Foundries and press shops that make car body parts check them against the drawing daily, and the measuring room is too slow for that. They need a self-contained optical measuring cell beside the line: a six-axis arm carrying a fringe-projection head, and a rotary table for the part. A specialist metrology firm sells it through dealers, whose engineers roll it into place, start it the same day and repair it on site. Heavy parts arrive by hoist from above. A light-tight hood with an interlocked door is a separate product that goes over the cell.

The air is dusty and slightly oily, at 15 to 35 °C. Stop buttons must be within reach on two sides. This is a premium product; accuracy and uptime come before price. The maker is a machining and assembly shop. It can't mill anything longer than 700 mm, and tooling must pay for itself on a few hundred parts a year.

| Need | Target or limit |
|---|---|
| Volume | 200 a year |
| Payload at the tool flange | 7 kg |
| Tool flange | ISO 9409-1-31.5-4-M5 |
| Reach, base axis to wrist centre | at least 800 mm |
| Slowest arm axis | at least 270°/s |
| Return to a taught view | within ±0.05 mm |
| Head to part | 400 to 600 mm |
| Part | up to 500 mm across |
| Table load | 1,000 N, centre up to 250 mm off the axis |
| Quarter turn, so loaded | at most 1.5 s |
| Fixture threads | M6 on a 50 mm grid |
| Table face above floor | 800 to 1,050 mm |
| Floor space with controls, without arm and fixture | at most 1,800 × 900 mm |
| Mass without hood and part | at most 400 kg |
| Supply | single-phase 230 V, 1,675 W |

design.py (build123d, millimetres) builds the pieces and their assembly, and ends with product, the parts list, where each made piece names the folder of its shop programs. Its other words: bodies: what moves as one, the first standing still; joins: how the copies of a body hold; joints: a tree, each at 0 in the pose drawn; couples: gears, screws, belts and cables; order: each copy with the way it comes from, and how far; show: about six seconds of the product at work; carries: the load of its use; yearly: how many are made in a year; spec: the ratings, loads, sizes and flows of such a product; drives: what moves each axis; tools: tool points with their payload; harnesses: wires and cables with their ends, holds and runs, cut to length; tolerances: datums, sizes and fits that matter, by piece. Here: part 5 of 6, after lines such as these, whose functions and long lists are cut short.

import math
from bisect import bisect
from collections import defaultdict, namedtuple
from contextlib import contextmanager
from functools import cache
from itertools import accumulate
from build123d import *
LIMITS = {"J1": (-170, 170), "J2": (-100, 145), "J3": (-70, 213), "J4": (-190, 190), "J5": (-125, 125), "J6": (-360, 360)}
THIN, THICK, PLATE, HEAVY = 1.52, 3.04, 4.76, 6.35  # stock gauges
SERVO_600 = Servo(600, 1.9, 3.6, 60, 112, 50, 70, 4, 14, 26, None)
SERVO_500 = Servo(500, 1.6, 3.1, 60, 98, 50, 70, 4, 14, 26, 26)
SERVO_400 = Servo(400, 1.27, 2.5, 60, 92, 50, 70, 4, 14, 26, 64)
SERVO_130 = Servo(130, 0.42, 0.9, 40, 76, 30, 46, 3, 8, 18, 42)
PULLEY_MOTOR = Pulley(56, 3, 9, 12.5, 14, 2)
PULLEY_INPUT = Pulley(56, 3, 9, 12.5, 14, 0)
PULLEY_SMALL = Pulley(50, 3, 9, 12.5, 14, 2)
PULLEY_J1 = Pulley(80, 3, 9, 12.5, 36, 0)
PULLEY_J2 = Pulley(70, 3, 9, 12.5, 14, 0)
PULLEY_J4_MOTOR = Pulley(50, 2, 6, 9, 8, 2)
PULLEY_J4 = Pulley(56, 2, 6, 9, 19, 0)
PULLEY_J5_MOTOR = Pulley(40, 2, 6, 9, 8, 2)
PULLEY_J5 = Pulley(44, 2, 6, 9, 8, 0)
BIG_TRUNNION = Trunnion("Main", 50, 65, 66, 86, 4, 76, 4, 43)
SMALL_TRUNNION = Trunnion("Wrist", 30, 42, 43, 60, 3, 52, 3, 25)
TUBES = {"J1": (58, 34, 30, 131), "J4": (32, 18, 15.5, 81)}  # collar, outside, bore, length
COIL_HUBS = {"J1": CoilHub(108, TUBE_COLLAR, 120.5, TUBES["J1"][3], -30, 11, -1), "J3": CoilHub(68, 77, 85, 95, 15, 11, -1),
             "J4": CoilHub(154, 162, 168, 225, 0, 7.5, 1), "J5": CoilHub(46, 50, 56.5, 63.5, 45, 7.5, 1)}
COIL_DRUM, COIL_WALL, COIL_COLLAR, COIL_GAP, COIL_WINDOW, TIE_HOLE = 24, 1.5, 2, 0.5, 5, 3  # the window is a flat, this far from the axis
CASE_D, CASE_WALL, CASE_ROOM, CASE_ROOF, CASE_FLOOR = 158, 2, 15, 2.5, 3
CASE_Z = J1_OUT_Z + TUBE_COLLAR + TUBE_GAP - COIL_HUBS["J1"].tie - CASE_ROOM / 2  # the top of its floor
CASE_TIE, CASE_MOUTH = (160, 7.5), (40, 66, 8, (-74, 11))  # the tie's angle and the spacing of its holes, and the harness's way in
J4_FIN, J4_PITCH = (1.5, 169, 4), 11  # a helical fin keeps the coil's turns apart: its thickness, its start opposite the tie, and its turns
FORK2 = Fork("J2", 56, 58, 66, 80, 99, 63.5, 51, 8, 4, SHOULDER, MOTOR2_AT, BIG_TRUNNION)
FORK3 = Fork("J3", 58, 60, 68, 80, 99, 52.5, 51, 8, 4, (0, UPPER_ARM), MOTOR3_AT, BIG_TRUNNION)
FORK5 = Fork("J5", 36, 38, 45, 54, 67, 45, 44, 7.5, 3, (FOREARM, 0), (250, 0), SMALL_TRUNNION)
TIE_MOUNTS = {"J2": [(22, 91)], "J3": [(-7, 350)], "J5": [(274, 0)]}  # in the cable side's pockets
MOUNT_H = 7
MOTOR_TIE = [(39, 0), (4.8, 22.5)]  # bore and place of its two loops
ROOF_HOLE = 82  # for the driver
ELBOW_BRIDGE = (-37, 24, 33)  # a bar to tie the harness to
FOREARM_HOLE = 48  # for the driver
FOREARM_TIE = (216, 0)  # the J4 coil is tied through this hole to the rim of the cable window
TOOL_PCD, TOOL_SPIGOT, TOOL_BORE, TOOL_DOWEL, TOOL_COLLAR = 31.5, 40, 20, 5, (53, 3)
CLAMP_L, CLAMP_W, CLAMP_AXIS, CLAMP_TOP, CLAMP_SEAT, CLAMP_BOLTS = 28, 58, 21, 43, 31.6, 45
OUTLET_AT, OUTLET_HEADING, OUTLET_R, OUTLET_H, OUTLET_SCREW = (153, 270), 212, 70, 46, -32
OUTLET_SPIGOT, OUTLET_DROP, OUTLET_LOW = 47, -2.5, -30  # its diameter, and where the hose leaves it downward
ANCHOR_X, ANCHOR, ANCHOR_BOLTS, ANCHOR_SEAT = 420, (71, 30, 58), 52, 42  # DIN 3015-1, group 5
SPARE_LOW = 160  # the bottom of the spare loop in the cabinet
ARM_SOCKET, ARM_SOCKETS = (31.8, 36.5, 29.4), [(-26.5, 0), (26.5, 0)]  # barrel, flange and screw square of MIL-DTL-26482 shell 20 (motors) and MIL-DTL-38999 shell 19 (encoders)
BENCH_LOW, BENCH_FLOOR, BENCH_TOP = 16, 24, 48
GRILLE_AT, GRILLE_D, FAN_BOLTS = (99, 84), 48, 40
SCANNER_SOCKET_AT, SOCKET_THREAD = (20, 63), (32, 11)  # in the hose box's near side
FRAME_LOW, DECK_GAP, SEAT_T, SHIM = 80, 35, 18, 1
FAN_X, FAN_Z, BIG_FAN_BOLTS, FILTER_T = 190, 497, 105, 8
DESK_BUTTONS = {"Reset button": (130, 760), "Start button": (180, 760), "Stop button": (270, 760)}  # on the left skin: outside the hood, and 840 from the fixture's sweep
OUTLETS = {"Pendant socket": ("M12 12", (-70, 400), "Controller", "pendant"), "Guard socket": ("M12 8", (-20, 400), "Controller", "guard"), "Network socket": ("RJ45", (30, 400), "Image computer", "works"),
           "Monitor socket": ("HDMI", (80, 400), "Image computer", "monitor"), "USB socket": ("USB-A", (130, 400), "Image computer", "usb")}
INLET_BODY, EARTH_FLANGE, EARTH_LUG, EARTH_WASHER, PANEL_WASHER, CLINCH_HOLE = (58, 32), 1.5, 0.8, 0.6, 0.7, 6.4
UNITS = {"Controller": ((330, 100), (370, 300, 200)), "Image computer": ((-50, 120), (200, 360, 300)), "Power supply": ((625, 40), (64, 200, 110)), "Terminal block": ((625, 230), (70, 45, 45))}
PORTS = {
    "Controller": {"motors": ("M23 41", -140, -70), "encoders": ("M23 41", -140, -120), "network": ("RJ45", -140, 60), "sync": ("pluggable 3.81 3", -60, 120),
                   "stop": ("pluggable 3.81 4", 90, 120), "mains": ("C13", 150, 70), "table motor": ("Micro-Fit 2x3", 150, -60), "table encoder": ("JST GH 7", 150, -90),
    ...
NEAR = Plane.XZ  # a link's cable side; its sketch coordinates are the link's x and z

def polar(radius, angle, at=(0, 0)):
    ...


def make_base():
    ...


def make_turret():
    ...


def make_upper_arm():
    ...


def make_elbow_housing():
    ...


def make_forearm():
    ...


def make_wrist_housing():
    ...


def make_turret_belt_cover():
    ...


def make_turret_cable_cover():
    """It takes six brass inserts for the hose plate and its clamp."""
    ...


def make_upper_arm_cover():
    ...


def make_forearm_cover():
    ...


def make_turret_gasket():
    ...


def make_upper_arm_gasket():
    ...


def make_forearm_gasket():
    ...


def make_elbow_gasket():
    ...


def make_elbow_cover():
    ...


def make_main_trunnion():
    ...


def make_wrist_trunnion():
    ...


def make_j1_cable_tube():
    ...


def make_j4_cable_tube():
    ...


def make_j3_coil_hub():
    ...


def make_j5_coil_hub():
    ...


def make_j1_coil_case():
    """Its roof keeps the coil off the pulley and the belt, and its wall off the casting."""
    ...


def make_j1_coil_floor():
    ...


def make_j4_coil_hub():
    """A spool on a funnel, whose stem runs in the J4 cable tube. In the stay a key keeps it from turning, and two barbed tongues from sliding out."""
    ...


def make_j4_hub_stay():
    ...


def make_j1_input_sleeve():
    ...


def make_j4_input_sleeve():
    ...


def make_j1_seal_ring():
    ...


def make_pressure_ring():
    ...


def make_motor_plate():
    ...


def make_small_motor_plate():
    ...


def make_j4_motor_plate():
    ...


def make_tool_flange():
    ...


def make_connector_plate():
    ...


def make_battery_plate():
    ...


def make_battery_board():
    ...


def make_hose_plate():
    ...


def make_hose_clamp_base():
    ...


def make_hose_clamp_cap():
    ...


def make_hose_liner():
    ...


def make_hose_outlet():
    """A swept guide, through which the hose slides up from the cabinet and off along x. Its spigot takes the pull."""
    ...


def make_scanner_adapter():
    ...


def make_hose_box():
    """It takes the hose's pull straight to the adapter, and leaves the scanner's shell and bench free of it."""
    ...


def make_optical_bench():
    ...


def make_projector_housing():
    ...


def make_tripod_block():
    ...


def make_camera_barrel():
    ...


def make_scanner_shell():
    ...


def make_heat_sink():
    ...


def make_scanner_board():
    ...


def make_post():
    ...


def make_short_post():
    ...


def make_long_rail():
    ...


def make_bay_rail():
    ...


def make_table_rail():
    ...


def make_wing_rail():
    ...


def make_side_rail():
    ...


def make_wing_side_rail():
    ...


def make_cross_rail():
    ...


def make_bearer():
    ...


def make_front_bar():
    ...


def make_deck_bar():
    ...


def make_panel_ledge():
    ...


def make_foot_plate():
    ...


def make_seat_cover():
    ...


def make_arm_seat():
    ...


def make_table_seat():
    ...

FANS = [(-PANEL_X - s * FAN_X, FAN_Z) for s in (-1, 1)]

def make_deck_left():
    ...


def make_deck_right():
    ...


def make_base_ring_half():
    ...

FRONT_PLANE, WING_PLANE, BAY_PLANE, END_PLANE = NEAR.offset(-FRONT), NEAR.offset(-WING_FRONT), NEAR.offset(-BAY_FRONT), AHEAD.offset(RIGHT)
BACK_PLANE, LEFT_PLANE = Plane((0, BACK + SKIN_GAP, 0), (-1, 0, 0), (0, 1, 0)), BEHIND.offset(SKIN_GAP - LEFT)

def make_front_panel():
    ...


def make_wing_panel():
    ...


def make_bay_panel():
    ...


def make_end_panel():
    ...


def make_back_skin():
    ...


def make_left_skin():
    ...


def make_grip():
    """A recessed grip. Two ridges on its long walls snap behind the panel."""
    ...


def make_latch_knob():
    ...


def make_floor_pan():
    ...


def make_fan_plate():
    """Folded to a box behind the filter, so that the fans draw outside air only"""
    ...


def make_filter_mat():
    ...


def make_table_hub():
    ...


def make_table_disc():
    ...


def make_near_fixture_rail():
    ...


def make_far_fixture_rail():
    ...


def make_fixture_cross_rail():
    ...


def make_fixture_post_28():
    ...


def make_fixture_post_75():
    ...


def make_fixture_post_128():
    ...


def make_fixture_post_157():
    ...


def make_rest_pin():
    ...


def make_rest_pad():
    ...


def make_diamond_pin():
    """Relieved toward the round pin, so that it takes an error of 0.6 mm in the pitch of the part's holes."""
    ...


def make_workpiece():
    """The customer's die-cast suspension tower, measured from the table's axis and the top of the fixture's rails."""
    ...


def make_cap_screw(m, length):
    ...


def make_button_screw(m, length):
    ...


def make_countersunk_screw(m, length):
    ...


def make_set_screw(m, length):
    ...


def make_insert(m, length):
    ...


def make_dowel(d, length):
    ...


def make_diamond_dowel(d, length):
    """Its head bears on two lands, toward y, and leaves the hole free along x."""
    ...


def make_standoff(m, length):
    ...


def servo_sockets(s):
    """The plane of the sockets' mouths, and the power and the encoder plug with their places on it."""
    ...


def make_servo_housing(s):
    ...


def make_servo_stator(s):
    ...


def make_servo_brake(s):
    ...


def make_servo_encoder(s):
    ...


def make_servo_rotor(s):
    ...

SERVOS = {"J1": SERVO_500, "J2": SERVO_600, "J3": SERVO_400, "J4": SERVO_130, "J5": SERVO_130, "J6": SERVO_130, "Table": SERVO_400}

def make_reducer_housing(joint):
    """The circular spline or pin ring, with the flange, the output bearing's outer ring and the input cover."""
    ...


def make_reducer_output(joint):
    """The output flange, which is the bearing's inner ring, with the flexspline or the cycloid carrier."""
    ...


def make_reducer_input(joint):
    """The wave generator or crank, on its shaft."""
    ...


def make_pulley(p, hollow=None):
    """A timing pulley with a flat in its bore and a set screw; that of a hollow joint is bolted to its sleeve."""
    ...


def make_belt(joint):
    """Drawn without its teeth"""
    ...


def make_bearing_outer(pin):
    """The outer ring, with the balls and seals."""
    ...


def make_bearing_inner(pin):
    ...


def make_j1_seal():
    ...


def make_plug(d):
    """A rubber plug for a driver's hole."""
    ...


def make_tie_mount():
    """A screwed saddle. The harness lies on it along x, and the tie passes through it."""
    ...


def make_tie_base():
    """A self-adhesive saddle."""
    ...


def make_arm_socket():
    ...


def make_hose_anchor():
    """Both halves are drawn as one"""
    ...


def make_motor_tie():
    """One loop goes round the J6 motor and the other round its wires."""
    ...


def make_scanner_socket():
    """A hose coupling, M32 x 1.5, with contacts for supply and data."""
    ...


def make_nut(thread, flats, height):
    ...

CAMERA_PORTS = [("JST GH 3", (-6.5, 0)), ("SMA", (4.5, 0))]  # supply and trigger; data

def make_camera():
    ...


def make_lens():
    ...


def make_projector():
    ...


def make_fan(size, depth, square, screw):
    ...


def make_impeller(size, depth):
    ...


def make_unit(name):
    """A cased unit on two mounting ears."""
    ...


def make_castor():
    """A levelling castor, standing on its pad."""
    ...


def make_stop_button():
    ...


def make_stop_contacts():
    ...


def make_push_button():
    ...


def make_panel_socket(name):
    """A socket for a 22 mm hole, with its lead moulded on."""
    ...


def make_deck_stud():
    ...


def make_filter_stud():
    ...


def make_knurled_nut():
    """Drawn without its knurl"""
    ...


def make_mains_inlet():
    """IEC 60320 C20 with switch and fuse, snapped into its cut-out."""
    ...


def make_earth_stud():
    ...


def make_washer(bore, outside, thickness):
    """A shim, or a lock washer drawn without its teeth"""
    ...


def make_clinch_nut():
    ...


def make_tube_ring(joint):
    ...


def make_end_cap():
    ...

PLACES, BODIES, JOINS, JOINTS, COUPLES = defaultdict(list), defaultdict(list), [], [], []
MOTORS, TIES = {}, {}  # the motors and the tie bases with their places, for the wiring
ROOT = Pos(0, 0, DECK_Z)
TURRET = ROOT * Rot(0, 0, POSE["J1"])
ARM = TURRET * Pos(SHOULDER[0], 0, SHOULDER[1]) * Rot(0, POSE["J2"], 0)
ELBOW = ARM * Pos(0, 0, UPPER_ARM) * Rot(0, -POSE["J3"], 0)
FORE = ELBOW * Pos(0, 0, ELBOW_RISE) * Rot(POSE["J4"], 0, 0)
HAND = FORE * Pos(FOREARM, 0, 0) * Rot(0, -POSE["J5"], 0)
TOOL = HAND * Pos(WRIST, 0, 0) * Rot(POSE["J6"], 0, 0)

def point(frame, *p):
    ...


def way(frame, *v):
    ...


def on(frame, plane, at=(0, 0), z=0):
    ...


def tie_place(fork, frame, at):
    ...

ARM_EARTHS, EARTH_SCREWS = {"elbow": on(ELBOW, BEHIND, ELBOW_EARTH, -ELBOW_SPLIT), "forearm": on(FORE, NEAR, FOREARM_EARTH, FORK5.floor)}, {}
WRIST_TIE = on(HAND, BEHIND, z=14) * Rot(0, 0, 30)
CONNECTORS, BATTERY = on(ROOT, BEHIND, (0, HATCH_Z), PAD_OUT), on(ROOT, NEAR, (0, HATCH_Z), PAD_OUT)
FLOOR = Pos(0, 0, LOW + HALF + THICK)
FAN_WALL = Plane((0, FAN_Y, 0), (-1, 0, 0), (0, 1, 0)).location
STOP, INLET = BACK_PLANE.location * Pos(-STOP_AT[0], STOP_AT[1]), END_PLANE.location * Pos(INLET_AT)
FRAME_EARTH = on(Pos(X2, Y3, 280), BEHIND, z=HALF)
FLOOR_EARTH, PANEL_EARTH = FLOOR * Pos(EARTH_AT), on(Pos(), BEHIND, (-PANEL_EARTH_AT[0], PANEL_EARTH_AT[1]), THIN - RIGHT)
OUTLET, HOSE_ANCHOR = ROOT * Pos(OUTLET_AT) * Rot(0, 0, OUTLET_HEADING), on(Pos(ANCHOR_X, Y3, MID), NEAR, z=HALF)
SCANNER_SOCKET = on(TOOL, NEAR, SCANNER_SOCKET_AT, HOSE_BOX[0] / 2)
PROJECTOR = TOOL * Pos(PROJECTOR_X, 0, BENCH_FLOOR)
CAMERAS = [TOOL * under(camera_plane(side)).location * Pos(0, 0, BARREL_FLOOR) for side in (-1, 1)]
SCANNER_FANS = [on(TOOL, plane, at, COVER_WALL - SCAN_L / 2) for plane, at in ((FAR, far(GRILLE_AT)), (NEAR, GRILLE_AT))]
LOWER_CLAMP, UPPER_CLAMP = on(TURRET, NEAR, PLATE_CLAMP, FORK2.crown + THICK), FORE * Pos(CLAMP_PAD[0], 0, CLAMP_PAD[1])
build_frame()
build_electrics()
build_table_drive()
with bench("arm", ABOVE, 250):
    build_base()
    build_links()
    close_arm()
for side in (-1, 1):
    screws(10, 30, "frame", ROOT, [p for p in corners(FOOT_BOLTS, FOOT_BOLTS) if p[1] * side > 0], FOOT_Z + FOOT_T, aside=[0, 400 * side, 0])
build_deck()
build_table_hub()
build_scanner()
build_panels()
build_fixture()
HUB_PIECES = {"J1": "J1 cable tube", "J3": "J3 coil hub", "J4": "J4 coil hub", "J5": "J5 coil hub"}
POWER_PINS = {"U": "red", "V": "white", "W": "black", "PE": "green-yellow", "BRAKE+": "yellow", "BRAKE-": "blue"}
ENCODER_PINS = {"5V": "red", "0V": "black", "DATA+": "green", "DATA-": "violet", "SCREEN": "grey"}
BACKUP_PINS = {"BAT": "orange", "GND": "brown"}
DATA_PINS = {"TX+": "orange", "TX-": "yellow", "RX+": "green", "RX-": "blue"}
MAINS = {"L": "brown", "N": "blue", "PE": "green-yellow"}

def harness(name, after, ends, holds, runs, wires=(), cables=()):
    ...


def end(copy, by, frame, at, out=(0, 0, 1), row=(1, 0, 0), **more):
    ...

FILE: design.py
def hold(frame, at, along=(1, 0, 0), **how):
    return {**how, "at": point(frame, *at), "along": way(frame, *along)}


def lead(frame, *points):
    return [point(frame, *p) for p in points]


def coil(joint, radii, length, descent, pitch=0):
    """The harness spirals in to a coil hub's tie, and goes on down through its window, an eighth of a turn at a time."""
    place, tie, step = PLACES[HUB_PIECES[joint]][0], COIL_HUBS[joint].tie, 45 * COIL_HUBS[joint].hand
    return [*lead(place, *[(*polar(radius, step * (len(radii) - k)), tie + pitch * (len(radii) - k) / 8) for k, radius in enumerate(radii)]), f"{joint} hub",
            length, *lead(place, *[(*polar(radius, -step * k), tie - drop) for k, (radius, drop) in enumerate(descent, 1)])]


def port(unit, name):
    (at, size), (plug, x, y) = UNITS[unit], PORTS[unit][name]
    return end(f"{unit}-1", plug, FLOOR * Pos(at), (x, y, size[2]), keyed="coded and labelled")


def motor_ends(joint):
    (housing, _, place), servo = MOTORS[joint], SERVOS[joint]
    (plane, sockets), part = servo_sockets(servo), housing if servo.sockets else housing.replace("housing", "encoder")
    return {f"{joint} {name}": end(part, plug, place * plane.location, (*at, 0), fitted_in_place=joint in ("J5", "J6")) for name, (plug, at) in zip(("power", "encoder"), sockets)}


def motor_amps(joint, pin):
    return SERVOS[joint].amps if len(pin) == 1 else 0 if pin == "PE" else 0.3


def saddle(fork, frame, k, copy, bundle):
    return hold(tie_place(fork, frame, TIE_MOUNTS[fork.joint][k]), (7.75, 0, MOUNT_H + bundle / 2), tie=f"Tie mount-{copy}")


def on_coil_hub(joint, bundle, drum=COIL_DRUM, **more):
    return hold(PLACES[HUB_PIECES[joint]][0], ((drum + bundle) / 2, 0, COIL_HUBS[joint].tie), (0, 1, 0), tie=f"{HUB_PIECES[joint]}-1", **more)


def tied(name, bundle):
    return {"tie": hold(TIES[name][1], (0, 0, MOUNT_H + bundle / 2), tie=TIES[name][0])}


def wire_arm():
    """Loose fine-stranded wires, which twist in the hollow of J2. At J1, J3, J4 and J5 they wind on a coil hub and only bend, like a clock spring.
    Their braid runs on under the ties."""
    sockets = {"motors": ("Arm socket-1", 0.6, 7.5), "encoders": ("Encoder socket-1", 0.34, 5)}  # with the largest wire and current that their pins take
    ends = {name: end("Connector plate-1", "M23 41", CONNECTORS, (*at, THICK - 8), (0, 0, -1), drawn=copy, mm2=mm2, amps=amps, fitted_in_place=True, keyed="keyways")
            for (name, (copy, mm2, amps)), at in zip(sockets.items(), ARM_SOCKETS)}
    ends["battery"] = {"board": "Battery board-1", "ref": "J1"}
    wires, pairs = [["SENSE", "encoders.31", "battery.13", "AWG28 PTFE grey"], ["GND", "encoders.32", "battery.14", "AWG28 PTFE black"]], []
    for k, joint in enumerate(LIMITS):
        ends |= motor_ends(joint)
        for n, (pin, colour) in enumerate(POWER_PINS.items(), 1):
            wires.append([f"{joint}_{pin}", f"motors.{6 * k + n}", f"{joint} power.{n}", f"AWG{22 if pin == 'PE' or k < 3 and n < 4 else 24} PTFE 600 V {colour}", motor_amps(joint, pin)])
        cores = [[f"{joint}_{pin}", str(5 * k + n), str(n), colour, 0.1] for n, (pin, colour) in enumerate(ENCODER_PINS.items(), 1)]
        wires += [[net, f"encoders.{a}", f"{joint} encoder.{b}", f"AWG28 PTFE {colour}", amps] for net, a, b, colour, amps in cores[:2]]
        pairs.append({"kind": "2x0.08 screened twisted pair robot cable", "d": 1.8, "from": "encoders", "to": f"{joint} encoder", "cores": cores[2:]})
        wires += [[net, f"battery.{2 * k + n}", f"{joint} encoder.{5 + n}", f"AWG28 PTFE {colour}"] for n, (net, colour) in enumerate(zip((f"BAT{k + 1}", "GND"), BACKUP_PINS.values()), 1)]
    for pin, (body, out) in enumerate((("elbow", (0, 1, 0)), ("forearm", (-1, 0, 0))), 37):
        ends[f"{body} earth"] = end(EARTH_SCREWS[body], "ring M4", ARM_EARTHS[body], (0, 0, 0), out, (0, 0, 1))
        wires.append(["PE", f"motors.{pin}", f"{body} earth.1", "AWG20 PTFE 600 V green-yellow", 0])
    holds = {"base": hold(ROOT * Rot(0, 0, CASE_TIE[0]), (CASE_D / 2 - CASE_WALL - 5.3, 0, CASE_Z + CASE_ROOM / 2), (0, 1, 0), tie="J1 coil case-1"),
             "turret": saddle(FORK2, TURRET, 0, 1, 10), "upper arm": saddle(FORK3, ARM, 0, 2, 9),
             "elbow": hold(ELBOW, (-41, -16, ELBOW_BRIDGE[2] + 4.3), (0, 1, 0), tie="Elbow housing-1"), "forearm": saddle(FORK5, FORE, 0, 3, 7),
             "J1 hub": on_coil_hub("J1", 10.6, TUBES["J1"][1]), "J3 hub": on_coil_hub("J3", 8.4), "J4 hub": on_coil_hub("J4", 7, after="J4 coil hub-1"), "J5 hub": on_coil_hub("J5", 5),
             "forearm rim": hold(FORE, (FOREARM_TIE[0] + 2.5, -35.3, 0), (0, 0, 1), tie="Forearm-1"),
             "wrist": hold(WRIST_TIE, (MOTOR_TIE[1][1], 0, 0), (0, 1, 0), by="Motor tie-1", after="Motor tie-1")}
    for name in ("J6 power", "J6 encoder"):  # the tail hangs out of the nose, and is plugged and tied before the drive goes in
        ends[name]["after"] = MOTORS["J6"][0]
    for name in ("J1 power", "J1 encoder"):  # plugged while the coil case still hangs on the harness
        ends[name]["after"] = "Tool flange-1"
    runs = [
        ["motors", 110, *lead(ROOT, (-68, 22, -130), (-62, 0, -144), (-69, 0, -163)), "base"],
        ["encoders", 98, *lead(ROOT, (-68, -26, -134), (-66, -14, -156), (-71, 2, -166)), "base"],
        ["base", 185, *lead(ROOT, (-69, -6, -162), (-56, -36, -138), (-22, -56, -114)), "battery"],
        ["base", 125, *lead(ROOT, (-60, 39, -154), (-45, 51, -126), (-20, 64, -111)), "J1 power"],
        ["base", 132, *lead(ROOT, (-60, 40, -154), (-45, 53, -122), (-20, 68, -104)), "J1 encoder"],
        {"via": ["base", 665, *coil("J1", (71, 69, 66, 62, 59, 56, 53, 50, 47, 44, 42, 39, 37, 34, 32, 29, 27, 24), 340, [(19.5, 0), (13, 3), (8, 10), (5, 24)]),
                 *lead(TURRET, (0, 0, -48), (0, -14, -20), (0, -46, -4), (2, -62, 18), (10, -72, 55)), "turret"], "cover": "braid"},
        ["turret", 105, *lead(TURRET, (2, -82, 58), (-13, -76, 36)), "J2 power"],
        ["turret", 135, *lead(TURRET, (4, -85, 54), (-12, -76, 27)), "J2 encoder"],
        ["turret", 480, *lead(TURRET, (38, -81, 128), (48, -68, 147)), *lead(ARM, (0, -42, 2), (-3, -20, 35), (-12, -20, 150), (-8, -42, 215), (-10, -57, 262), (-10, -77, 310)), "upper arm"],
        {"via": ["upper arm", 226, *lead(ARM, (-18, -77, 305), (-26, -50, 258), (-26, -22, 214), (-17, 3, 210)), "J3 power"], "cover": "braid"},
        {"via": ["upper arm", 231, *lead(ARM, (-2, -77, 305), (2, -48, 260), (-2, -24, 222), (-11, -4, 218)), "J3 encoder"], "cover": "braid"},
        {"via": ["upper arm", 280, *lead(ARM, (-3, -81, 380), (12, -83, 404)), *coil("J3", (30, 32, 33, 33, 32, 30, 27, 23, 18), 130, [(16, 2), (15, 7), (14, 16), (12, 28)]), *lead(ELBOW, (-12, -42, 8), (-30, -34, 29)), "elbow"], "cover": "braid"},
        ["elbow", 65, *lead(ELBOW, (-34, 5, 34), (-19, 2, 33)), "J4 power"],
        ["elbow", 58, *lead(ELBOW, (-37, 2, 40), (-26, 1, 35)), "J4 encoder"],
        {"via": ["forearm", 88, *lead(FORE, (252, -52, -7), (238, -43, -12), (226, -36, -11)), "forearm rim",
                 555, *coil("J4", (30, 24, 20, *[19] * 30, 18, 16.5), 247, [(16, 2), (15, 8), (12, 18), (7, 34)], pitch=J4_PITCH), *lead(FORE, (115, 0, 0), (14, 0, 0), (-28, 2, 3)), "elbow"], "cover": "braid"},
        ["forearm", 130, *lead(FORE, (255, -51, 7), (243, -30, 9), (256, 2, 4)), "J5 power"],
        ["forearm", 150, *lead(FORE, (256, -51, -7), (247, -30, -9), (260, -5, -4)), "J5 encoder"],
        ["elbow", 65, *lead(ELBOW, (-41, 0, 46), (-44, 10, 58)), "elbow earth"],
        ["forearm", 75, *lead(FORE, (320, -53, -12)), "forearm earth"],
        {"via": ["forearm", 278, *lead(FORE, (350, -57, 14)), *coil("J5", (28, 26, 24, 23, 22, 21, 19, 17, 15.5), 71, [(13.5, 0.5), (11, 4), (8, 10), (6, 20)]), "wrist"], "cover": "braid"},
        ["wrist", 55, *lead(HAND, (-10, -14, 28), (-3, -9, 36)), "J6 power"],
        ["wrist", 90, *lead(HAND, (-12, -11, 28), (-5, 0, 37)), "J6 encoder"],
    ]
    harness("Arm", "J1 coil case-1", ends, holds, runs, wires, pairs)
    for k, (name, kind, d) in enumerate((("motors", "38x0.5 screened cable", 13), ("encoders", "32x0.14 screened twisted pair cable", 10)), 1):
        y = -ARM_SOCKETS[k - 1][0]
        cores = [[net, pin := a.split(".")[1], pin, size.split()[-1], *amps] for net, a, _, size, *amps in wires if a.startswith(name)]
        cores += [[net, pin, pin, *more] for pair in pairs if pair["from"] == name for net, pin, _, *more in pair["cores"]]
        harness(f"{name[:-1].title()} cable", "@arm", {"controller": port("Controller", name), "arm": end(sockets[name][0], "M23 41", CONNECTORS, (*ARM_SOCKETS[k - 1], THICK + 20), keyed="keyways")}, tied(name, d),
                [["arm", 420, [-250, y, 775], [-328, y, 700], [-250, y, 618], "tie", 440, [80, y, 600], "controller"]], cables=[{"kind": kind, "d": d, "from": "controller", "to": "arm", "cores": cores}])


def wire_cabinet():
    top = FLOOR * Pos(*UNITS["Terminal block"][0], UNITS["Terminal block"][1][2])
    ways = [end("Terminal block-1", "ferrule", top, (x, 0, 0), row=(0, 1, 0), pitch=8) for x in (-27, -13, 1, 15)]
    harness("Mains", "@fan wall", {"inlet": end("Mains inlet-1", "spade 6.3", INLET, (0, 0, -24), (0, 0, -1), pitch=12), "block": ways[2]}, {}, [{"via": ["inlet", 550, [900, 230, 300], [680, 230, 280], "block"], "cover": "sleeve"}],
            [[net, f"inlet.{n}", f"block.{n}", f"1.5 mm2 600 V {colour}", 8 * (net != "PE")] for n, (net, colour) in enumerate(MAINS.items(), 1)])
    for k, (name, stud, y, points) in enumerate((("Frame", FRAME_EARTH, 16, [170, [665, 262, 215], [700, 325, 205]]), ("Floor", FLOOR_EARTH, 4, [125, [664, 242, 205], [676, 252, 165]]),
                                                ("Panel", PANEL_EARTH, -8, [560, [690, 215, 230], [900, 250, 190], [1090, 280, 205]])), 1):
        harness(f"{name} earth", "@fan wall", {"block": end("Terminal block-1", "ferrule", top, (28, y, 0)), "stud": end(f"Earth stud-{k}", "ring M5", stud, (0, 0, EARTH_FLANGE), (0, -1, 0), (0, 0, 1))}, {},
                [["block", *points, "stud"]], [["PE", "block.1", "stud.1", "1.5 mm2 green-yellow"]])
    for unit, block, amps, points in (("Image computer", ways[1], 1.7, [965, [560, 230, 480], [300, 215, 590], [70, 210, 560]]), ("Controller", ways[0], 5.2, [415, [580, 205, 400], [520, 178, 450]]),
                                      ("Power supply", ways[3], 0.8, [325, [640, 220, 320], [630, 160, 360]])):
        harness(f"{unit} mains", "@fan wall", {"block": block, "unit": port(unit, "mains")}, {}, [["block", *points, "unit"]],
                cables=[{"kind": "3x1.0 mains cable", "d": 6.8, "from": "block", "to": "unit", "cores": [[net, str(n), str(n), colour, amps * (net != "PE")] for n, (net, colour) in enumerate(MAINS.items(), 1)]}])
    harness("Network", "@fan wall", {"a": port("Controller", "network"), "b": port("Image computer", "network")}, {}, [["a", 340, [170, 160, 470], [80, 160, 525], "b"]],
            cables=[{"kind": "Cat6", "d": 5.8, "from": "a", "to": "b"}])
    fans = {f"fan {k}": end(f"Cabinet fan-{k}", "lead", FAN_WALL * Pos(at), (-40, -60, 12), (0, -1, 0), pitch=2) for k, at in enumerate(FANS, 1)}
    harness("Fans", "@fan wall", {"supply": port("Power supply", "fans"), **fans}, tied("fans", 4),
            [{"via": ["supply", 255, [625, -60, 360], [600, -80, 430], "tie"], "cover": "sleeve"}, ["tie", 515, [490, -72, 402], [140, -76, 398], "fan 1"], ["tie", 105, [490, -80, 414], "fan 2"]],
            [[net, f"supply.{2 * k + n}", f"{fan}.{n}", f"AWG22 {colour}", 0.17] for k, fan in enumerate(fans) for n, (net, colour) in enumerate((("+24V", "red"), ("GND", "black")), 1)])
    harness("Stop", "@Table drive", {"controller": port("Controller", "stop"), "button": end("Stop contacts-2", "ferrule", STOP, (0, 0, -48), (0, 0, -1), pitch=6)},
            tied("stop", 5.8), [["controller", 485, [480, 250, 450], [700, 300, 510], "tie", 350, [780, 260, 715], [890, 255, 740], "button"]],
            cables=[{"kind": "4x0.5 cable", "d": 5.8, "from": "controller", "to": "button",
                     "cores": [[net, str(n), str(n), colour, 0.05] for n, (net, colour) in enumerate((("STOP1", "brown"), ("STO1", "white"), ("STOP2", "blue"), ("STO2", "black")), 1)]}])
    buttons = {"stop": ("Stop contacts-1", "Stop button", ("STOP3", "STO3", "STOP4", "STO4")), "start": ("Button contacts-2", "Start button", ("START+", "START")), "reset": ("Button contacts-1", "Reset button", ("RESET+", "RESET"))}
    pins = [(net, f"{name}.{n}") for name, (_, _, nets) in buttons.items() for n, net in enumerate(nets, 1)]
    harness("Buttons", "@Table drive", {"controller": port("Controller", "buttons"), **{name: end(copy, "ferrule", LEFT_PLANE.location * Pos(DESK_BUTTONS[head]), (0, 0, -48), (0, 0, -1), pitch=6) for name, (copy, head, _) in buttons.items()}},
            tied("buttons", 6), [{"via": ["controller", 615, [225, -50, 430], [120, -48, 485], [-140, -60, 512], "tie"], "cover": "sleeve"},
                                *[{"via": ["tie", length, [-322, -100, 570], [-330, 10 - DESK_BUTTONS[buttons[name][1]][0], 715], name], "cover": "sleeve"} for name, length in zip(buttons, (405, 345, 330))]],
            [[net, f"controller.{n}", pin, "0.5 mm2 blue", 0.05] for n, (net, pin) in enumerate(pins, 1)])
    leads = {"pendant": ("12x0.14 screened cable", 6, 800), "guard": ("8x0.25 cable", 6, 800), "works": ("Cat6", 5.8, 1200), "monitor": ("HDMI cable", 6, 1190), "usb": ("USB cable", 4.5, 1200)}
    for name, (plug, at, unit, inner) in OUTLETS.items():
        (kind, d, length), inside = leads[inner], port(unit, inner)
        cores = [[f"{inner.upper()}{n}", str(n), str(n), "black", 0.1] for n in range(1, int(plug[4:]) + 1)] if unit == "Controller" else []
        x, y, z = inside["at"]
        harness(f"{name} lead", "@Table drive", {"socket": end(f"{name}-1", "lead", END_PLANE.location * Pos(at), (0, 0, -24), (0, 0, -1), pitch=1), "unit": inside}, {},
                [["socket", length, [900, at[0] + 30, 400], [x + 100, y, z + 125], "unit"]], cables=[{"kind": kind, "d": d, "from": "socket", "to": "unit", **({"cores": cores} if cores else {})}])
    harness("Table", "@Table drive", {"motor": port("Controller", "table motor"), "encoder": port("Controller", "table encoder"), **motor_ends("Table")},
            tied("table", 9), [["motor", 505, [540, 25, 430], [745, -50, 480], "tie"], ["encoder", 500, [540, 0, 415], [750, -62, 470], "tie"],
                               ["tie", 315, [805, -116, 660], [905, -120, 685], [918, -127, 740], "Table power"], ["tie", 270, [800, -125, 668], [885, -127, 695], [895, -127, 740], "Table encoder"]],
            cables=[{"kind": "6x0.5 screened cable", "d": 7, "from": "motor", "to": "Table power", "cores": [[f"T_{pin}", str(n), str(n), colour, motor_amps("Table", pin)] for n, (pin, colour) in enumerate(POWER_PINS.items(), 1)]},
                    {"kind": "6x0.14 screened twisted pair cable", "d": 4.6, "from": "encoder", "to": "Table encoder", "cores": [[f"T_{pin}", str(n), str(n), colour, 0.1] for n, (pin, colour) in enumerate((ENCODER_PINS | BACKUP_PINS).items(), 1)]}])

def wire_scanner():
    board = lambda ref: {"board": "Scanner board-1", "ref": ref, "keyed": "by length"}
    socket = lambda at, **more: end("Scanner socket-1", "lead", SCANNER_SOCKET, (*at, -SOCKET_THREAD[1]), (0, 0, -1), **more)
    ends = {"socket": socket((0, -8), pitch=1.6), **{ref: board(ref) for ref in ("J1", "J3", "J4")}}
    wires = [[net, f"socket.{n}", f"J1.{n}", f"AWG22 PTFE {colour}", amps] for n, (net, colour, amps) in enumerate((("+24V", "red", 1.5), ("GND", "black", 1.5), ("SYNC", "white", 0.01), ("SYNC_RETURN", "brown", 0.01)), 1)]
    trio = lambda a, b, signal, amps: [[net, f"{a}.{n}", f"{b}.{n}", f"AWG26 PTFE {colour}", amps] for n, (net, colour) in enumerate((("VIN", "red"), (signal, "white"), ("GND", "black")), 1)]
    harness("Projector", "@scanner", {"J2": board("J2"), "projector": end("Projector-1", "JST PH 3", PROJECTOR, (0, 22, 36), (0, 1, 0))}, {},
            [["J2", 42, *lead(TOOL, (100, 37, 76), (96, 32, 65)), "projector"]], trio("J2", "projector", "STROBE", 1))
    for k, length, points in ((1, 255, [(120, 40, 92), (123, -40, 84), (123, -130, 70)]), (2, 135, [(117, 84, 112), (120, 120, 116)])):
        harness(f"Scanner fan {k}", "@scanner", {"board": board(f"J{k + 4}"), "fan": end(f"Scanner fan-{k}", "lead", SCANNER_FANS[k - 1], (24, 14, 10), row=(0, 1, 0), pitch=1.2)}, {},
                [["board", length, *lead(TOOL, *points), "fan"]], [["VIN", "board.1", "fan.1", "AWG26 PTFE red", 0.07], ["FAN", "board.2", "fan.2", "AWG26 PTFE black", 0.07]])
        ends[f"camera {k}"] = end(f"Camera-{k}", CAMERA_PORTS[0][0], CAMERAS[k - 1], (*CAMERA_PORTS[0][1], 0), (0, 0, -1))
        wires += trio(f"J{k + 2}", f"camera {k}", "TRIGGER", 0.17)
        side, (plug, at) = 2 * k - 3, CAMERA_PORTS[1]
        harness(f"Camera {k} link", "@scanner", {"socket": socket((-3 * side, 8)), "camera": end(f"Camera-{k}", plug, CAMERAS[k - 1], (*at, 0), (0, 0, -1))}, {},
                [["socket", 255, *lead(TOOL, (42, 3 + 4 * side, 71), (59, 22 * side, 70), (74, 95 * side, 98), (100, 130 * side, 85)), "camera"]], cables=[{"kind": "coax", "d": 1.8, "from": "socket", "to": "camera"}])  # with an FEP jacket: it passes the heat sink
    ethernet = lambda first, second: [[f"PROJECTOR_{pin}", a, b, colour, 0.02] for (pin, colour), a, b in zip(DATA_PINS.items(), first, second)]
    harness("Projector link", "@scanner", {"socket": socket((-2, 1), pitch=0.8), "projector": end("Projector-1", "JST GH 5", PROJECTOR, (0, -22, 36), (0, -1, 0))}, {},
            [["socket", 225, *lead(TOOL, (42, 12, 65), (62, -12, 70), (62, -62, 72), (80, -82, 66), (96, -60, 61)), "projector"]],
            cables=[{"kind": "4x0.08 screened twisted pair cable", "d": 3, "from": "socket", "to": "projector", "cores": ethernet("1234", "1234")}])
    holds = {"bench": hold(TOOL, (56, 30, BENCH_TOP + 2.5), (0, 1, 0), by="tape", on="Optical bench-1")} | tied("scanner", 2.6)
    runs = [["socket", 70, *lead(TOOL, (30, 4, 55), (48, 8, 55)), "bench"], ["bench", 85, *lead(TOOL, (60, 52, 68), (74, 46, 84)), "J1"],
            ["bench", 100, *lead(TOOL, (62, 70, 66), (76, 90, 80)), "J3"], ["bench", 125, *lead(TOOL, (62, 66, 74), (92, 88, 88)), "J4"],
            ["bench", 100, *lead(TOOL, (62, 0, 51), (70, -30, 38)), "tie", 120, *lead(TOOL, (84, -88, 54), (94, -120, 56)), "camera 1"], ["bench", 165, *lead(TOOL, (63, 70, 58), (72, 112, 64), (97, 130, 50)), "camera 2"]]
    harness("Scanner", "@scanner", ends, holds, runs, wires)

    ends = {"supply": port("Power supply", "scanner"), "sync": port("Controller", "sync"), "camera 1": port("Image computer", "camera 1"), "camera 2": port("Image computer", "camera 2"),
            "projector": port("Image computer", "projector"), "scanner": end("Hose box-1", "M23 12", SCANNER_SOCKET, (0, 0, 4), drawn="Scanner socket-1")}
    holds = {"anchor": hold(HOSE_ANCHOR, (0, 0, ANCHOR[2] / 2), (0, 1, 0), by="Hose anchor-1")}
    # The hose is fast at the frame and at the hose box only. It slides through the deck and both holders, and its spare length hangs in a loop in the cabinet.
    # The loop pays out 670; J1, J4 and J6 at their ends together draw about 620. The working cycle draws none, and what a jog draws out is fed back by hand.
    through_clamp = lambda place: lead(place, *[(x, 0, CLAMP_AXIS) for x in (-CLAMP_L / 2, CLAMP_L / 2)])
    x, y, _ = point(OUTLET, OUTLET_DROP, 0, 0)
    radius = (ANCHOR_X - x) / 2
    spare = lead(on(Pos(x + radius, y + 8, SPARE_LOW + radius), NEAR), *[(*polar(radius, -a), 0) for a in range(0, 181, 45)])
    outlet = lead(on(OUTLET, NEAR, (OUTLET_DROP + OUTLET_R, OUTLET_H - OUTLET_R)), (-OUTLET_R, -40, 0), *[(*polar(OUTLET_R, a), 0) for a in (180, 150, 120, 90)])
    hose = ["anchor", 3330, *spare, *outlet, *lead(ROOT, (42, 196, 50), (-24, 154, 50), (-124, 78, 50), (-158, -66, 50), (-102, -130, 50)), *lead(TURRET, (-71, -124, 98), (-21, -130, 132)),
            *through_clamp(LOWER_CLAMP), *lead(ARM, (44, -128, 32), (51, -128, 88), (48, -125, 221), (49, -123, 352), (43, -105, 467), (36, -55, 520)), *through_clamp(UPPER_CLAMP),
            *lead(FORE, (215, -12, 74)), *lead(TOOL, (-178, -50, 100), (-143, -80, 86), (-103, -115, 74), (-64, -145, 68), (-23, -150, 65), (12, -120, 63)), "scanner"]
    fan_out = lambda aside: [*lead(HOSE_ANCHOR, (-70, 40, 100 + aside), (-20, 70, 55 + aside / 2)), "anchor"]
    harness("Scanner hose", "Hose anchor-1", ends, holds,
            [["supply", 815, [590, 70, 480], [400, 170, 600], *fan_out(24)], ["sync", 570, [300, 190, 560], *fan_out(12)],
             ["camera 1", 640, [60, 240, 540], [260, 225, 620], *fan_out(0)], ["camera 2", 645, [60, 255, 550], [260, 235, 630], *fan_out(-12)],
             ["projector", 675, [30, 248, 570], [255, 245, 640], *fan_out(-24)], {"via": hose, "cover": "conduit 24"}],
            [["+24V", "supply.1", "scanner.1", "0.75 mm2 flex red", 1.5], ["GND", "supply.2", "scanner.2", "0.75 mm2 flex black", 1.5]],
            [*({"kind": "coax", "d": 2.8, "from": f"camera {k}", "to": "scanner"} for k in (1, 2)),
             {"kind": "4x0.14 screened twisted pair robot cable", "d": 4.6, "from": "projector", "to": "scanner", "cores": ethernet("1236", "5678")},
             {"kind": "2x0.25 screened twisted pair robot cable", "d": 4, "from": "sync", "to": "scanner",
              "cores": [["SYNC", "1", "3", "white", 0.01], ["SYNC_RETURN", "2", "4", "brown", 0.01], ["SYNC_SCREEN", "3", "9", "grey", 0]]}])


wire_arm()
wire_cabinet()
wire_scanner()


def copies(name, piece):
    return [place * piece for place in PLACES[name]]


if __name__ == "__main__":
    assembly = Compound(children=[
        *copies("Turret", make_turret()),  # Turret
        *copies("Upper arm", make_upper_arm()),  # Upper arm
        *copies("Elbow housing", make_elbow_housing()),  # Elbow housing
        *copies("Forearm", make_forearm()),  # Forearm
        *copies("Wrist housing", make_wrist_housing()),  # Wrist housing
        *copies("Base", make_base()),  # Base
        *copies("Turret belt cover", make_turret_belt_cover()),  # Turret belt cover
        *copies("Turret cable cover", make_turret_cable_cover()),  # Turret cable cover
        *copies("Upper arm cover", make_upper_arm_cover()),  # Upper arm cover
        *copies("Forearm cover", make_forearm_cover()),  # Forearm cover
        *copies("Elbow cover", make_elbow_cover()),  # Elbow cover
        *copies("Turret gasket", make_turret_gasket()),  # Turret gasket
        *copies("Upper arm gasket", make_upper_arm_gasket()),  # Upper arm gasket
        *copies("Forearm gasket", make_forearm_gasket()),  # Forearm gasket
        *copies("Elbow gasket", make_elbow_gasket()),  # Elbow gasket
        *copies("Main trunnion", make_main_trunnion()),  # Main trunnion
        *copies("Wrist trunnion", make_wrist_trunnion()),  # Wrist trunnion
        *copies("J1 input sleeve", make_j1_input_sleeve()),  # J1 input sleeve
        *copies("J4 input sleeve", make_j4_input_sleeve()),  # J4 input sleeve
        *copies("J1 seal ring", make_j1_seal_ring()),  # J1 seal ring
        *copies("Pressure ring", make_pressure_ring()),  # Pressure ring
        *copies("Table hub", make_table_hub()),  # Table hub
        *copies("Hose clamp base", make_hose_clamp_base()),  # Hose clamp base
        *copies("Hose clamp cap", make_hose_clamp_cap()),  # Hose clamp cap
        *copies("Base ring half", make_base_ring_half()),  # Base ring half
        *copies("Scanner adapter", make_scanner_adapter()),  # Scanner adapter
        *copies("Optical bench", make_optical_bench()),  # Optical bench
        *copies("Projector housing", make_projector_housing()),  # Projector housing
        *copies("Tripod block", make_tripod_block()),  # Tripod block
        *copies("Camera barrel", make_camera_barrel()),  # Camera barrel
        *copies("Table disc", make_table_disc()),  # Table disc
        *copies("Connector plate", make_connector_plate()),  # Connector plate
        *copies("Battery plate", make_battery_plate()),  # Battery plate
        *copies("J1 cable tube", make_j1_cable_tube()),  # J1 cable tube
        *copies("J4 cable tube", make_j4_cable_tube()),  # J4 cable tube
        *copies("J1 coil case", make_j1_coil_case()),  # J1 coil case
        *copies("J1 coil floor", make_j1_coil_floor()),  # J1 coil floor
        *copies("J3 coil hub", make_j3_coil_hub()),  # J3 coil hub
        *copies("J4 coil hub", make_j4_coil_hub()),  # J4 coil hub
        *copies("J4 hub stay", make_j4_hub_stay()),  # J4 hub stay
        *copies("J5 coil hub", make_j5_coil_hub()),  # J5 coil hub
        *copies("Tool flange", make_tool_flange()),  # Tool flange
        *copies("Motor plate", make_motor_plate()),  # Motor plate
        *copies("Small motor plate", make_small_motor_plate()),  # Small motor plate
        *copies("J4 motor plate", make_j4_motor_plate()),  # J4 motor plate
        *copies("Floor pan", make_floor_pan()),  # Floor pan
        *copies("Seat cover", make_seat_cover()),  # Seat cover
        *copies("Hose plate", make_hose_plate()),  # Hose plate
        *copies("Battery board", make_battery_board()),  # Battery board
        *copies("Scanner board", make_scanner_board()),  # Scanner board
        *copies("Scanner shell", make_scanner_shell()),  # Scanner shell
        *copies("Grip", make_grip()),  # Grip
        *copies("Post", make_post()),  # Post
        *copies("Short post", make_short_post()),  # Short post
        *copies("Long rail", make_long_rail()),  # Long rail
        *copies("Bay rail", make_bay_rail()),  # Bay rail
        *copies("Wing rail", make_wing_rail()),  # Wing rail
        *copies("Side rail", make_side_rail()),  # Side rail
        *copies("Wing side rail", make_wing_side_rail()),  # Wing side rail
        *copies("Cross rail", make_cross_rail()),  # Cross rail
        *copies("Bearer", make_bearer()),  # Bearer
        *copies("Table rail", make_table_rail()),  # Table rail
        *copies("Front bar", make_front_bar()),  # Front bar
        *copies("Deck bar", make_deck_bar()),  # Deck bar
        *copies("Panel ledge", make_panel_ledge()),  # Panel ledge
        *copies("Foot plate", make_foot_plate()),  # Foot plate
        *copies("Arm seat", make_arm_seat()),  # Arm seat
        *copies("Table seat", make_table_seat()),  # Table seat
        *copies("Deck left", make_deck_left()),  # Deck left
        *copies("Deck right", make_deck_right()),  # Deck right
        *copies("Front panel", make_front_panel()),  # Front panel
        *copies("Wing panel", make_wing_panel()),  # Wing panel
        *copies("Bay panel", make_bay_panel()),  # Bay panel
        *copies("End panel", make_end_panel()),  # End panel
        *copies("Fan plate", make_fan_plate()),  # Fan plate
        *copies("Back skin", make_back_skin()),  # Back skin
        *copies("Left skin", make_left_skin()),  # Left skin
        *copies("Filter mat", make_filter_mat()),  # Filter mat
        *copies("Latch knob", make_latch_knob()),  # Latch knob
        *copies("Heat sink", make_heat_sink()),  # Heat sink
        *copies("Near fixture rail", make_near_fixture_rail()),  # Near fixture rail
        *copies("Far fixture rail", make_far_fixture_rail()),  # Far fixture rail
        *copies("Fixture cross rail", make_fixture_cross_rail()),  # Fixture cross rail
        *copies("Rest pin", make_rest_pin()),  # Rest pin
        *copies("Rest pad", make_rest_pad()),  # Rest pad
        *copies("Diamond pin", make_diamond_pin()),  # Diamond pin
        *copies("Fixture post 75", make_fixture_post_75()),  # Fixture post 75
        *copies("Fixture post 128", make_fixture_post_128()),  # Fixture post 128
        *copies("Fixture post 157", make_fixture_post_157()),  # Fixture post 157
        *copies("Fixture post 28", make_fixture_post_28()),  # Fixture post 28
        *copies("Servo 600 W housing", make_servo_housing(SERVO_600)),  # Servo 600 W housing
        *copies("Servo 600 W stator", make_servo_stator(SERVO_600)),  # Servo 600 W stator
        *copies("Servo 600 W brake", make_servo_brake(SERVO_600)),  # Servo 600 W brake
        *copies("Servo 600 W encoder", make_servo_encoder(SERVO_600)),  # Servo 600 W encoder
        *copies("Servo 600 W rotor", make_servo_rotor(SERVO_600)),  # Servo 600 W rotor
        *copies("Servo 500 W housing", make_servo_housing(SERVO_500)),  # Servo 500 W housing
        *copies("Servo 500 W stator", make_servo_stator(SERVO_500)),  # Servo 500 W stator
        *copies("Servo 500 W brake", make_servo_brake(SERVO_500)),  # Servo 500 W brake
        *copies("Servo 500 W encoder", make_servo_encoder(SERVO_500)),  # Servo 500 W encoder
        *copies("Servo 500 W rotor", make_servo_rotor(SERVO_500)),  # Servo 500 W rotor
        *copies("Servo 400 W housing", make_servo_housing(SERVO_400)),  # Servo 400 W housing
        *copies("Servo 400 W stator", make_servo_stator(SERVO_400)),  # Servo 400 W stator
        *copies("Servo 400 W brake", make_servo_brake(SERVO_400)),  # Servo 400 W brake
        *copies("Servo 400 W encoder", make_servo_encoder(SERVO_400)),  # Servo 400 W encoder
        *copies("Servo 400 W rotor", make_servo_rotor(SERVO_400)),  # Servo 400 W rotor
        *copies("Servo 130 W housing", make_servo_housing(SERVO_130)),  # Servo 130 W housing
        *copies("Servo 130 W stator", make_servo_stator(SERVO_130)),  # Servo 130 W stator
        *copies("Servo 130 W brake", make_servo_brake(SERVO_130)),  # Servo 130 W brake
        *copies("Servo 130 W encoder", make_servo_encoder(SERVO_130)),  # Servo 130 W encoder
        *copies("Servo 130 W rotor", make_servo_rotor(SERVO_130)),  # Servo 130 W rotor
        *copies("J1 reducer housing", make_reducer_housing("J1")),  # J1 reducer housing
        *copies("J1 reducer output", make_reducer_output("J1")),  # J1 reducer output
        *copies("J1 reducer input", make_reducer_input("J1")),  # J1 reducer input
        *copies("J2 reducer housing", make_reducer_housing("J2")),  # J2 reducer housing
        *copies("J2 reducer output", make_reducer_output("J2")),  # J2 reducer output
        *copies("J2 reducer input", make_reducer_input("J2")),  # J2 reducer input
        *copies("J3 reducer housing", make_reducer_housing("J3")),  # J3 reducer housing
        *copies("J3 reducer output", make_reducer_output("J3")),  # J3 reducer output
        *copies("J3 reducer input", make_reducer_input("J3")),  # J3 reducer input
        *copies("J4 reducer housing", make_reducer_housing("J4")),  # J4 reducer housing
        *copies("J4 reducer output", make_reducer_output("J4")),  # J4 reducer output
        *copies("J4 reducer input", make_reducer_input("J4")),  # J4 reducer input
        *copies("J5 reducer housing", make_reducer_housing("J5")),  # J5 reducer housing
        *copies("J5 reducer output", make_reducer_output("J5")),  # J5 reducer output
        *copies("J5 reducer input", make_reducer_input("J5")),  # J5 reducer input
        *copies("J6 reducer housing", make_reducer_housing("J6")),  # J6 reducer housing
        *copies("J6 reducer output", make_reducer_output("J6")),  # J6 reducer output
        *copies("J6 reducer input", make_reducer_input("J6")),  # J6 reducer input
        *copies("Table reducer housing", make_reducer_housing("Table")),  # Table reducer housing
        *copies("Table reducer output", make_reducer_output("Table")),  # Table reducer output
        *copies("Table reducer input", make_reducer_input("Table")),  # Table reducer input
        *copies("Motor pulley", make_pulley(PULLEY_MOTOR)),  # Motor pulley
        *copies("Input pulley", make_pulley(PULLEY_INPUT)),  # Input pulley
        *copies("J2 input pulley", make_pulley(PULLEY_J2)),  # J2 input pulley
        *copies("J5 motor pulley", make_pulley(PULLEY_J5_MOTOR)),  # J5 motor pulley
        *copies("J5 input pulley", make_pulley(PULLEY_J5)),  # J5 input pulley
        *copies("J1 input pulley", make_pulley(PULLEY_J1, "J1")),  # J1 input pulley
        *copies("J4 input pulley", make_pulley(PULLEY_J4, "J4")),  # J4 input pulley
        *copies("J4 motor pulley", make_pulley(PULLEY_J4_MOTOR)),  # J4 motor pulley
        *copies("Small motor pulley", make_pulley(PULLEY_SMALL)),  # Small motor pulley
        *copies("J1 belt", make_belt("J1")),  # J1 belt
        *copies("J2 belt", make_belt("J2")),  # J2 belt
        *copies("J3 belt", make_belt("J3")),  # J3 belt
        *copies("J4 belt", make_belt("J4")),  # J4 belt
        *copies("J5 belt", make_belt("J5")),  # J5 belt
        *copies("Main bearing outer", make_bearing_outer(BIG_TRUNNION)),  # Main bearing outer
        *copies("Main bearing inner", make_bearing_inner(BIG_TRUNNION)),  # Main bearing inner
        *copies("Wrist bearing outer", make_bearing_outer(SMALL_TRUNNION)),  # Wrist bearing outer
        *copies("Wrist bearing inner", make_bearing_inner(SMALL_TRUNNION)),  # Wrist bearing inner
        *copies("J1 seal", make_j1_seal()),  # J1 seal
        *copies("Turret plug", make_plug(ROOF_HOLE)),  # Turret plug
        *copies("Forearm plug", make_plug(FOREARM_HOLE)),  # Forearm plug
        *copies("Tie mount", make_tie_mount()),  # Tie mount
        *copies("Tie base", make_tie_base()),  # Tie base
        *copies("Motor tie", make_motor_tie()),  # Motor tie
        *copies("Arm socket", make_arm_socket()),  # Arm socket
        *copies("Hose outlet", make_hose_outlet()),  # Hose outlet
        *copies("Scanner socket", make_scanner_socket()),  # Scanner socket
        *copies("Encoder socket", make_arm_socket()),  # Encoder socket
        *copies("Hose anchor", make_hose_anchor()),  # Hose anchor
        *copies("Hose box", make_hose_box()),  # Hose box
        *copies("Hose liner", make_hose_liner()),  # Hose liner
        *copies("Camera", make_camera()),  # Camera
        *copies("Lens", make_lens()),  # Lens
        *copies("Projector", make_projector()),  # Projector
        *copies("Scanner fan", make_fan(50, 10, FAN_BOLTS, 3)),  # Scanner fan
        *copies("Scanner impeller", make_impeller(50, 10)),  # Scanner impeller
        *copies("Cabinet fan", make_fan(120, 25, BIG_FAN_BOLTS, 4)),  # Cabinet fan
        *copies("Cabinet impeller", make_impeller(120, 25)),  # Cabinet impeller
        *copies("Controller", make_unit("Controller")),  # Controller
        *copies("Image computer", make_unit("Image computer")),  # Image computer
        *copies("Power supply", make_unit("Power supply")),  # Power supply
        *copies("Terminal block", make_unit("Terminal block")),  # Terminal block
        *copies("Castor", make_castor()),  # Castor
        *copies("Stop button", make_stop_button()),  # Stop button
        *copies("Stop contacts", make_stop_contacts()),  # Stop contacts
        *copies("Start button", make_push_button()),  # Start button
        *copies("Reset button", make_push_button()),  # Reset button
        *copies("Button contacts", make_stop_contacts()),  # Button contacts
        *copies("Pendant socket", make_panel_socket("Pendant socket")),  # Pendant socket
        *copies("Guard socket", make_panel_socket("Guard socket")),  # Guard socket
        *copies("Network socket", make_panel_socket("Network socket")),  # Network socket
        *copies("Monitor socket", make_panel_socket("Monitor socket")),  # Monitor socket
        *copies("USB socket", make_panel_socket("USB socket")),  # USB socket
        *copies("Socket nut", make_nut(22, 27, 5)),  # Socket nut
        *copies("Mains inlet", make_mains_inlet()),  # Mains inlet
        *copies("Earth stud", make_earth_stud()),  # Earth stud
        *copies("Earth lock washer", make_washer(5.3, 10, EARTH_WASHER)),  # Earth lock washer
        *copies("Panel earth washer", make_washer(6.4, 11, PANEL_WASHER)),  # Panel earth washer
        *copies("End cap", make_end_cap()),  # End cap
        *copies("Workpiece", make_workpiece()),  # Workpiece
        *copies("Dowel", make_dowel(TOOL_DOWEL, 12)),  # Dowel
        *copies("Foot dowel", make_dowel(6, 20)),  # Foot dowel
        *copies("Diamond dowel", make_diamond_dowel(TOOL_DOWEL, 12)),  # Diamond dowel
        *copies("Foot diamond dowel", make_diamond_dowel(6, 20)),  # Foot diamond dowel
        *copies("Hood nut", make_nut(4, 7, 3.2)),  # Hood nut
        *copies("Deck stud", make_deck_stud()),  # Deck stud
        *copies("Filter stud", make_filter_stud()),  # Filter stud
        *copies("Filter nut", make_knurled_nut()),  # Filter nut
        *copies("Seat shim", make_washer(15, 22, SHIM)),  # Seat shim
        *copies("Arm earth washer", make_washer(4.3, 8, EARTH_WASHER)),  # Arm earth washer
        *copies("Clinch nut", make_clinch_nut()),  # Clinch nut
        *copies("Earth nut", make_nut(5, 8, 4.7)),  # Earth nut
        *copies("J1 tube ring", make_tube_ring("J1")),  # J1 tube ring
        *copies("J4 tube ring", make_tube_ring("J4")),  # J4 tube ring
        *copies("Standoff M3x8", make_standoff(3, 8)),  # Standoff M3x8
        *copies("Insert M4x6", make_insert(4, 6)),  # Insert M4x6
        *copies("Standoff M6x35", make_standoff(6, 35)),  # Standoff M6x35
        *copies("Standoff M3x30", make_standoff(3, 30)),  # Standoff M3x30
        *copies("Insert M3x6", make_insert(3, 6)),  # Insert M3x6
        *copies("Standoff M6x22", make_standoff(6, 22)),  # Standoff M6x22
        *copies("Standoff M6x15", make_standoff(6, 15)),  # Standoff M6x15
        *copies("Button screw M3x8", make_button_screw(3, 8)),  # Button screw M3x8
        *copies("Button screw M4x10", make_button_screw(4, 10)),  # Button screw M4x10
        *copies("Button screw M4x8", make_button_screw(4, 8)),  # Button screw M4x8
        *copies("Button screw M5x8", make_button_screw(5, 8)),  # Button screw M5x8
        *copies("Button screw M5x10", make_button_screw(5, 10)),  # Button screw M5x10
        *copies("Button screw M6x10", make_button_screw(6, 10)),  # Button screw M6x10
        *copies("Button screw M6x12", make_button_screw(6, 12)),  # Button screw M6x12
        *copies("Button screw M8x16", make_button_screw(8, 16)),  # Button screw M8x16
        *copies("Cap screw M10x30", make_cap_screw(10, 30)),  # Cap screw M10x30
        *copies("Cap screw M3x10", make_cap_screw(3, 10)),  # Cap screw M3x10
        *copies("Cap screw M3x12", make_cap_screw(3, 12)),  # Cap screw M3x12
        *copies("Cap screw M3x14", make_cap_screw(3, 14)),  # Cap screw M3x14
        *copies("Cap screw M3x16", make_cap_screw(3, 16)),  # Cap screw M3x16
        *copies("Cap screw M3x20", make_cap_screw(3, 20)),  # Cap screw M3x20
        *copies("Cap screw M3x30", make_cap_screw(3, 30)),  # Cap screw M3x30
        *copies("Cap screw M3x35", make_cap_screw(3, 35)),  # Cap screw M3x35
        *copies("Cap screw M3x6", make_cap_screw(3, 6)),  # Cap screw M3x6
        *copies("Cap screw M3x8", make_cap_screw(3, 8)),  # Cap screw M3x8
        *copies("Cap screw M4x10", make_cap_screw(4, 10)),  # Cap screw M4x10
        *copies("Cap screw M4x12", make_cap_screw(4, 12)),  # Cap screw M4x12
        *copies("Cap screw M4x16", make_cap_screw(4, 16)),  # Cap screw M4x16
        *copies("Cap screw M4x35", make_cap_screw(4, 35)),  # Cap screw M4x35
        *copies("Cap screw M4x40", make_cap_screw(4, 40)),  # Cap screw M4x40
        *copies("Cap screw M4x6", make_cap_screw(4, 6)),  # Cap screw M4x6
        *copies("Cap screw M5x16", make_cap_screw(5, 16)),  # Cap screw M5x16
        *copies("Cap screw M5x20", make_cap_screw(5, 20)),  # Cap screw M5x20
        *copies("Cap screw M6x10", make_cap_screw(6, 10)),  # Cap screw M6x10
        *copies("Cap screw M6x16", make_cap_screw(6, 16)),  # Cap screw M6x16
        *copies("Cap screw M6x20", make_cap_screw(6, 20)),  # Cap screw M6x20
        *copies("Cap screw M6x40", make_cap_screw(6, 40)),  # Cap screw M6x40
        *copies("Cap screw M6x50", make_cap_screw(6, 50)),  # Cap screw M6x50
        *copies("Cap screw M6x30", make_cap_screw(6, 30)),  # Cap screw M6x30
        *copies("Cap screw M8x25", make_cap_screw(8, 25)),  # Cap screw M8x25
        *copies("Cap screw M8x30", make_cap_screw(8, 30)),  # Cap screw M8x30
        *copies("Countersunk screw M4x12", make_countersunk_screw(4, 12)),  # Countersunk screw M4x12
        *copies("Set screw M4x5", make_set_screw(4, 5)),  # Set screw M4x5
    ])

# Continuous and peak torque at the joint in N m, and speed in degrees a second: no more than the reducer bears, or the motor gives at 75 % efficiency.
# At full stretch J2 holds about 118 N m and J3 44 with the scanner, and 142 and 58 with 7 kg; J2 then reaches full speed in 0.4 s.
RATINGS = {"J1": (76, 216, 370), "J2": (159, 333, 310), "J3": (76, 137, 410), "J4": (16.6, 44, 550), "J5": (16.6, 39, 545), "J6": (9.4, 16, 1000), "Table": (95, 275, 90)}
EXPOSURE = {"light": True, "seconds": 0.2}
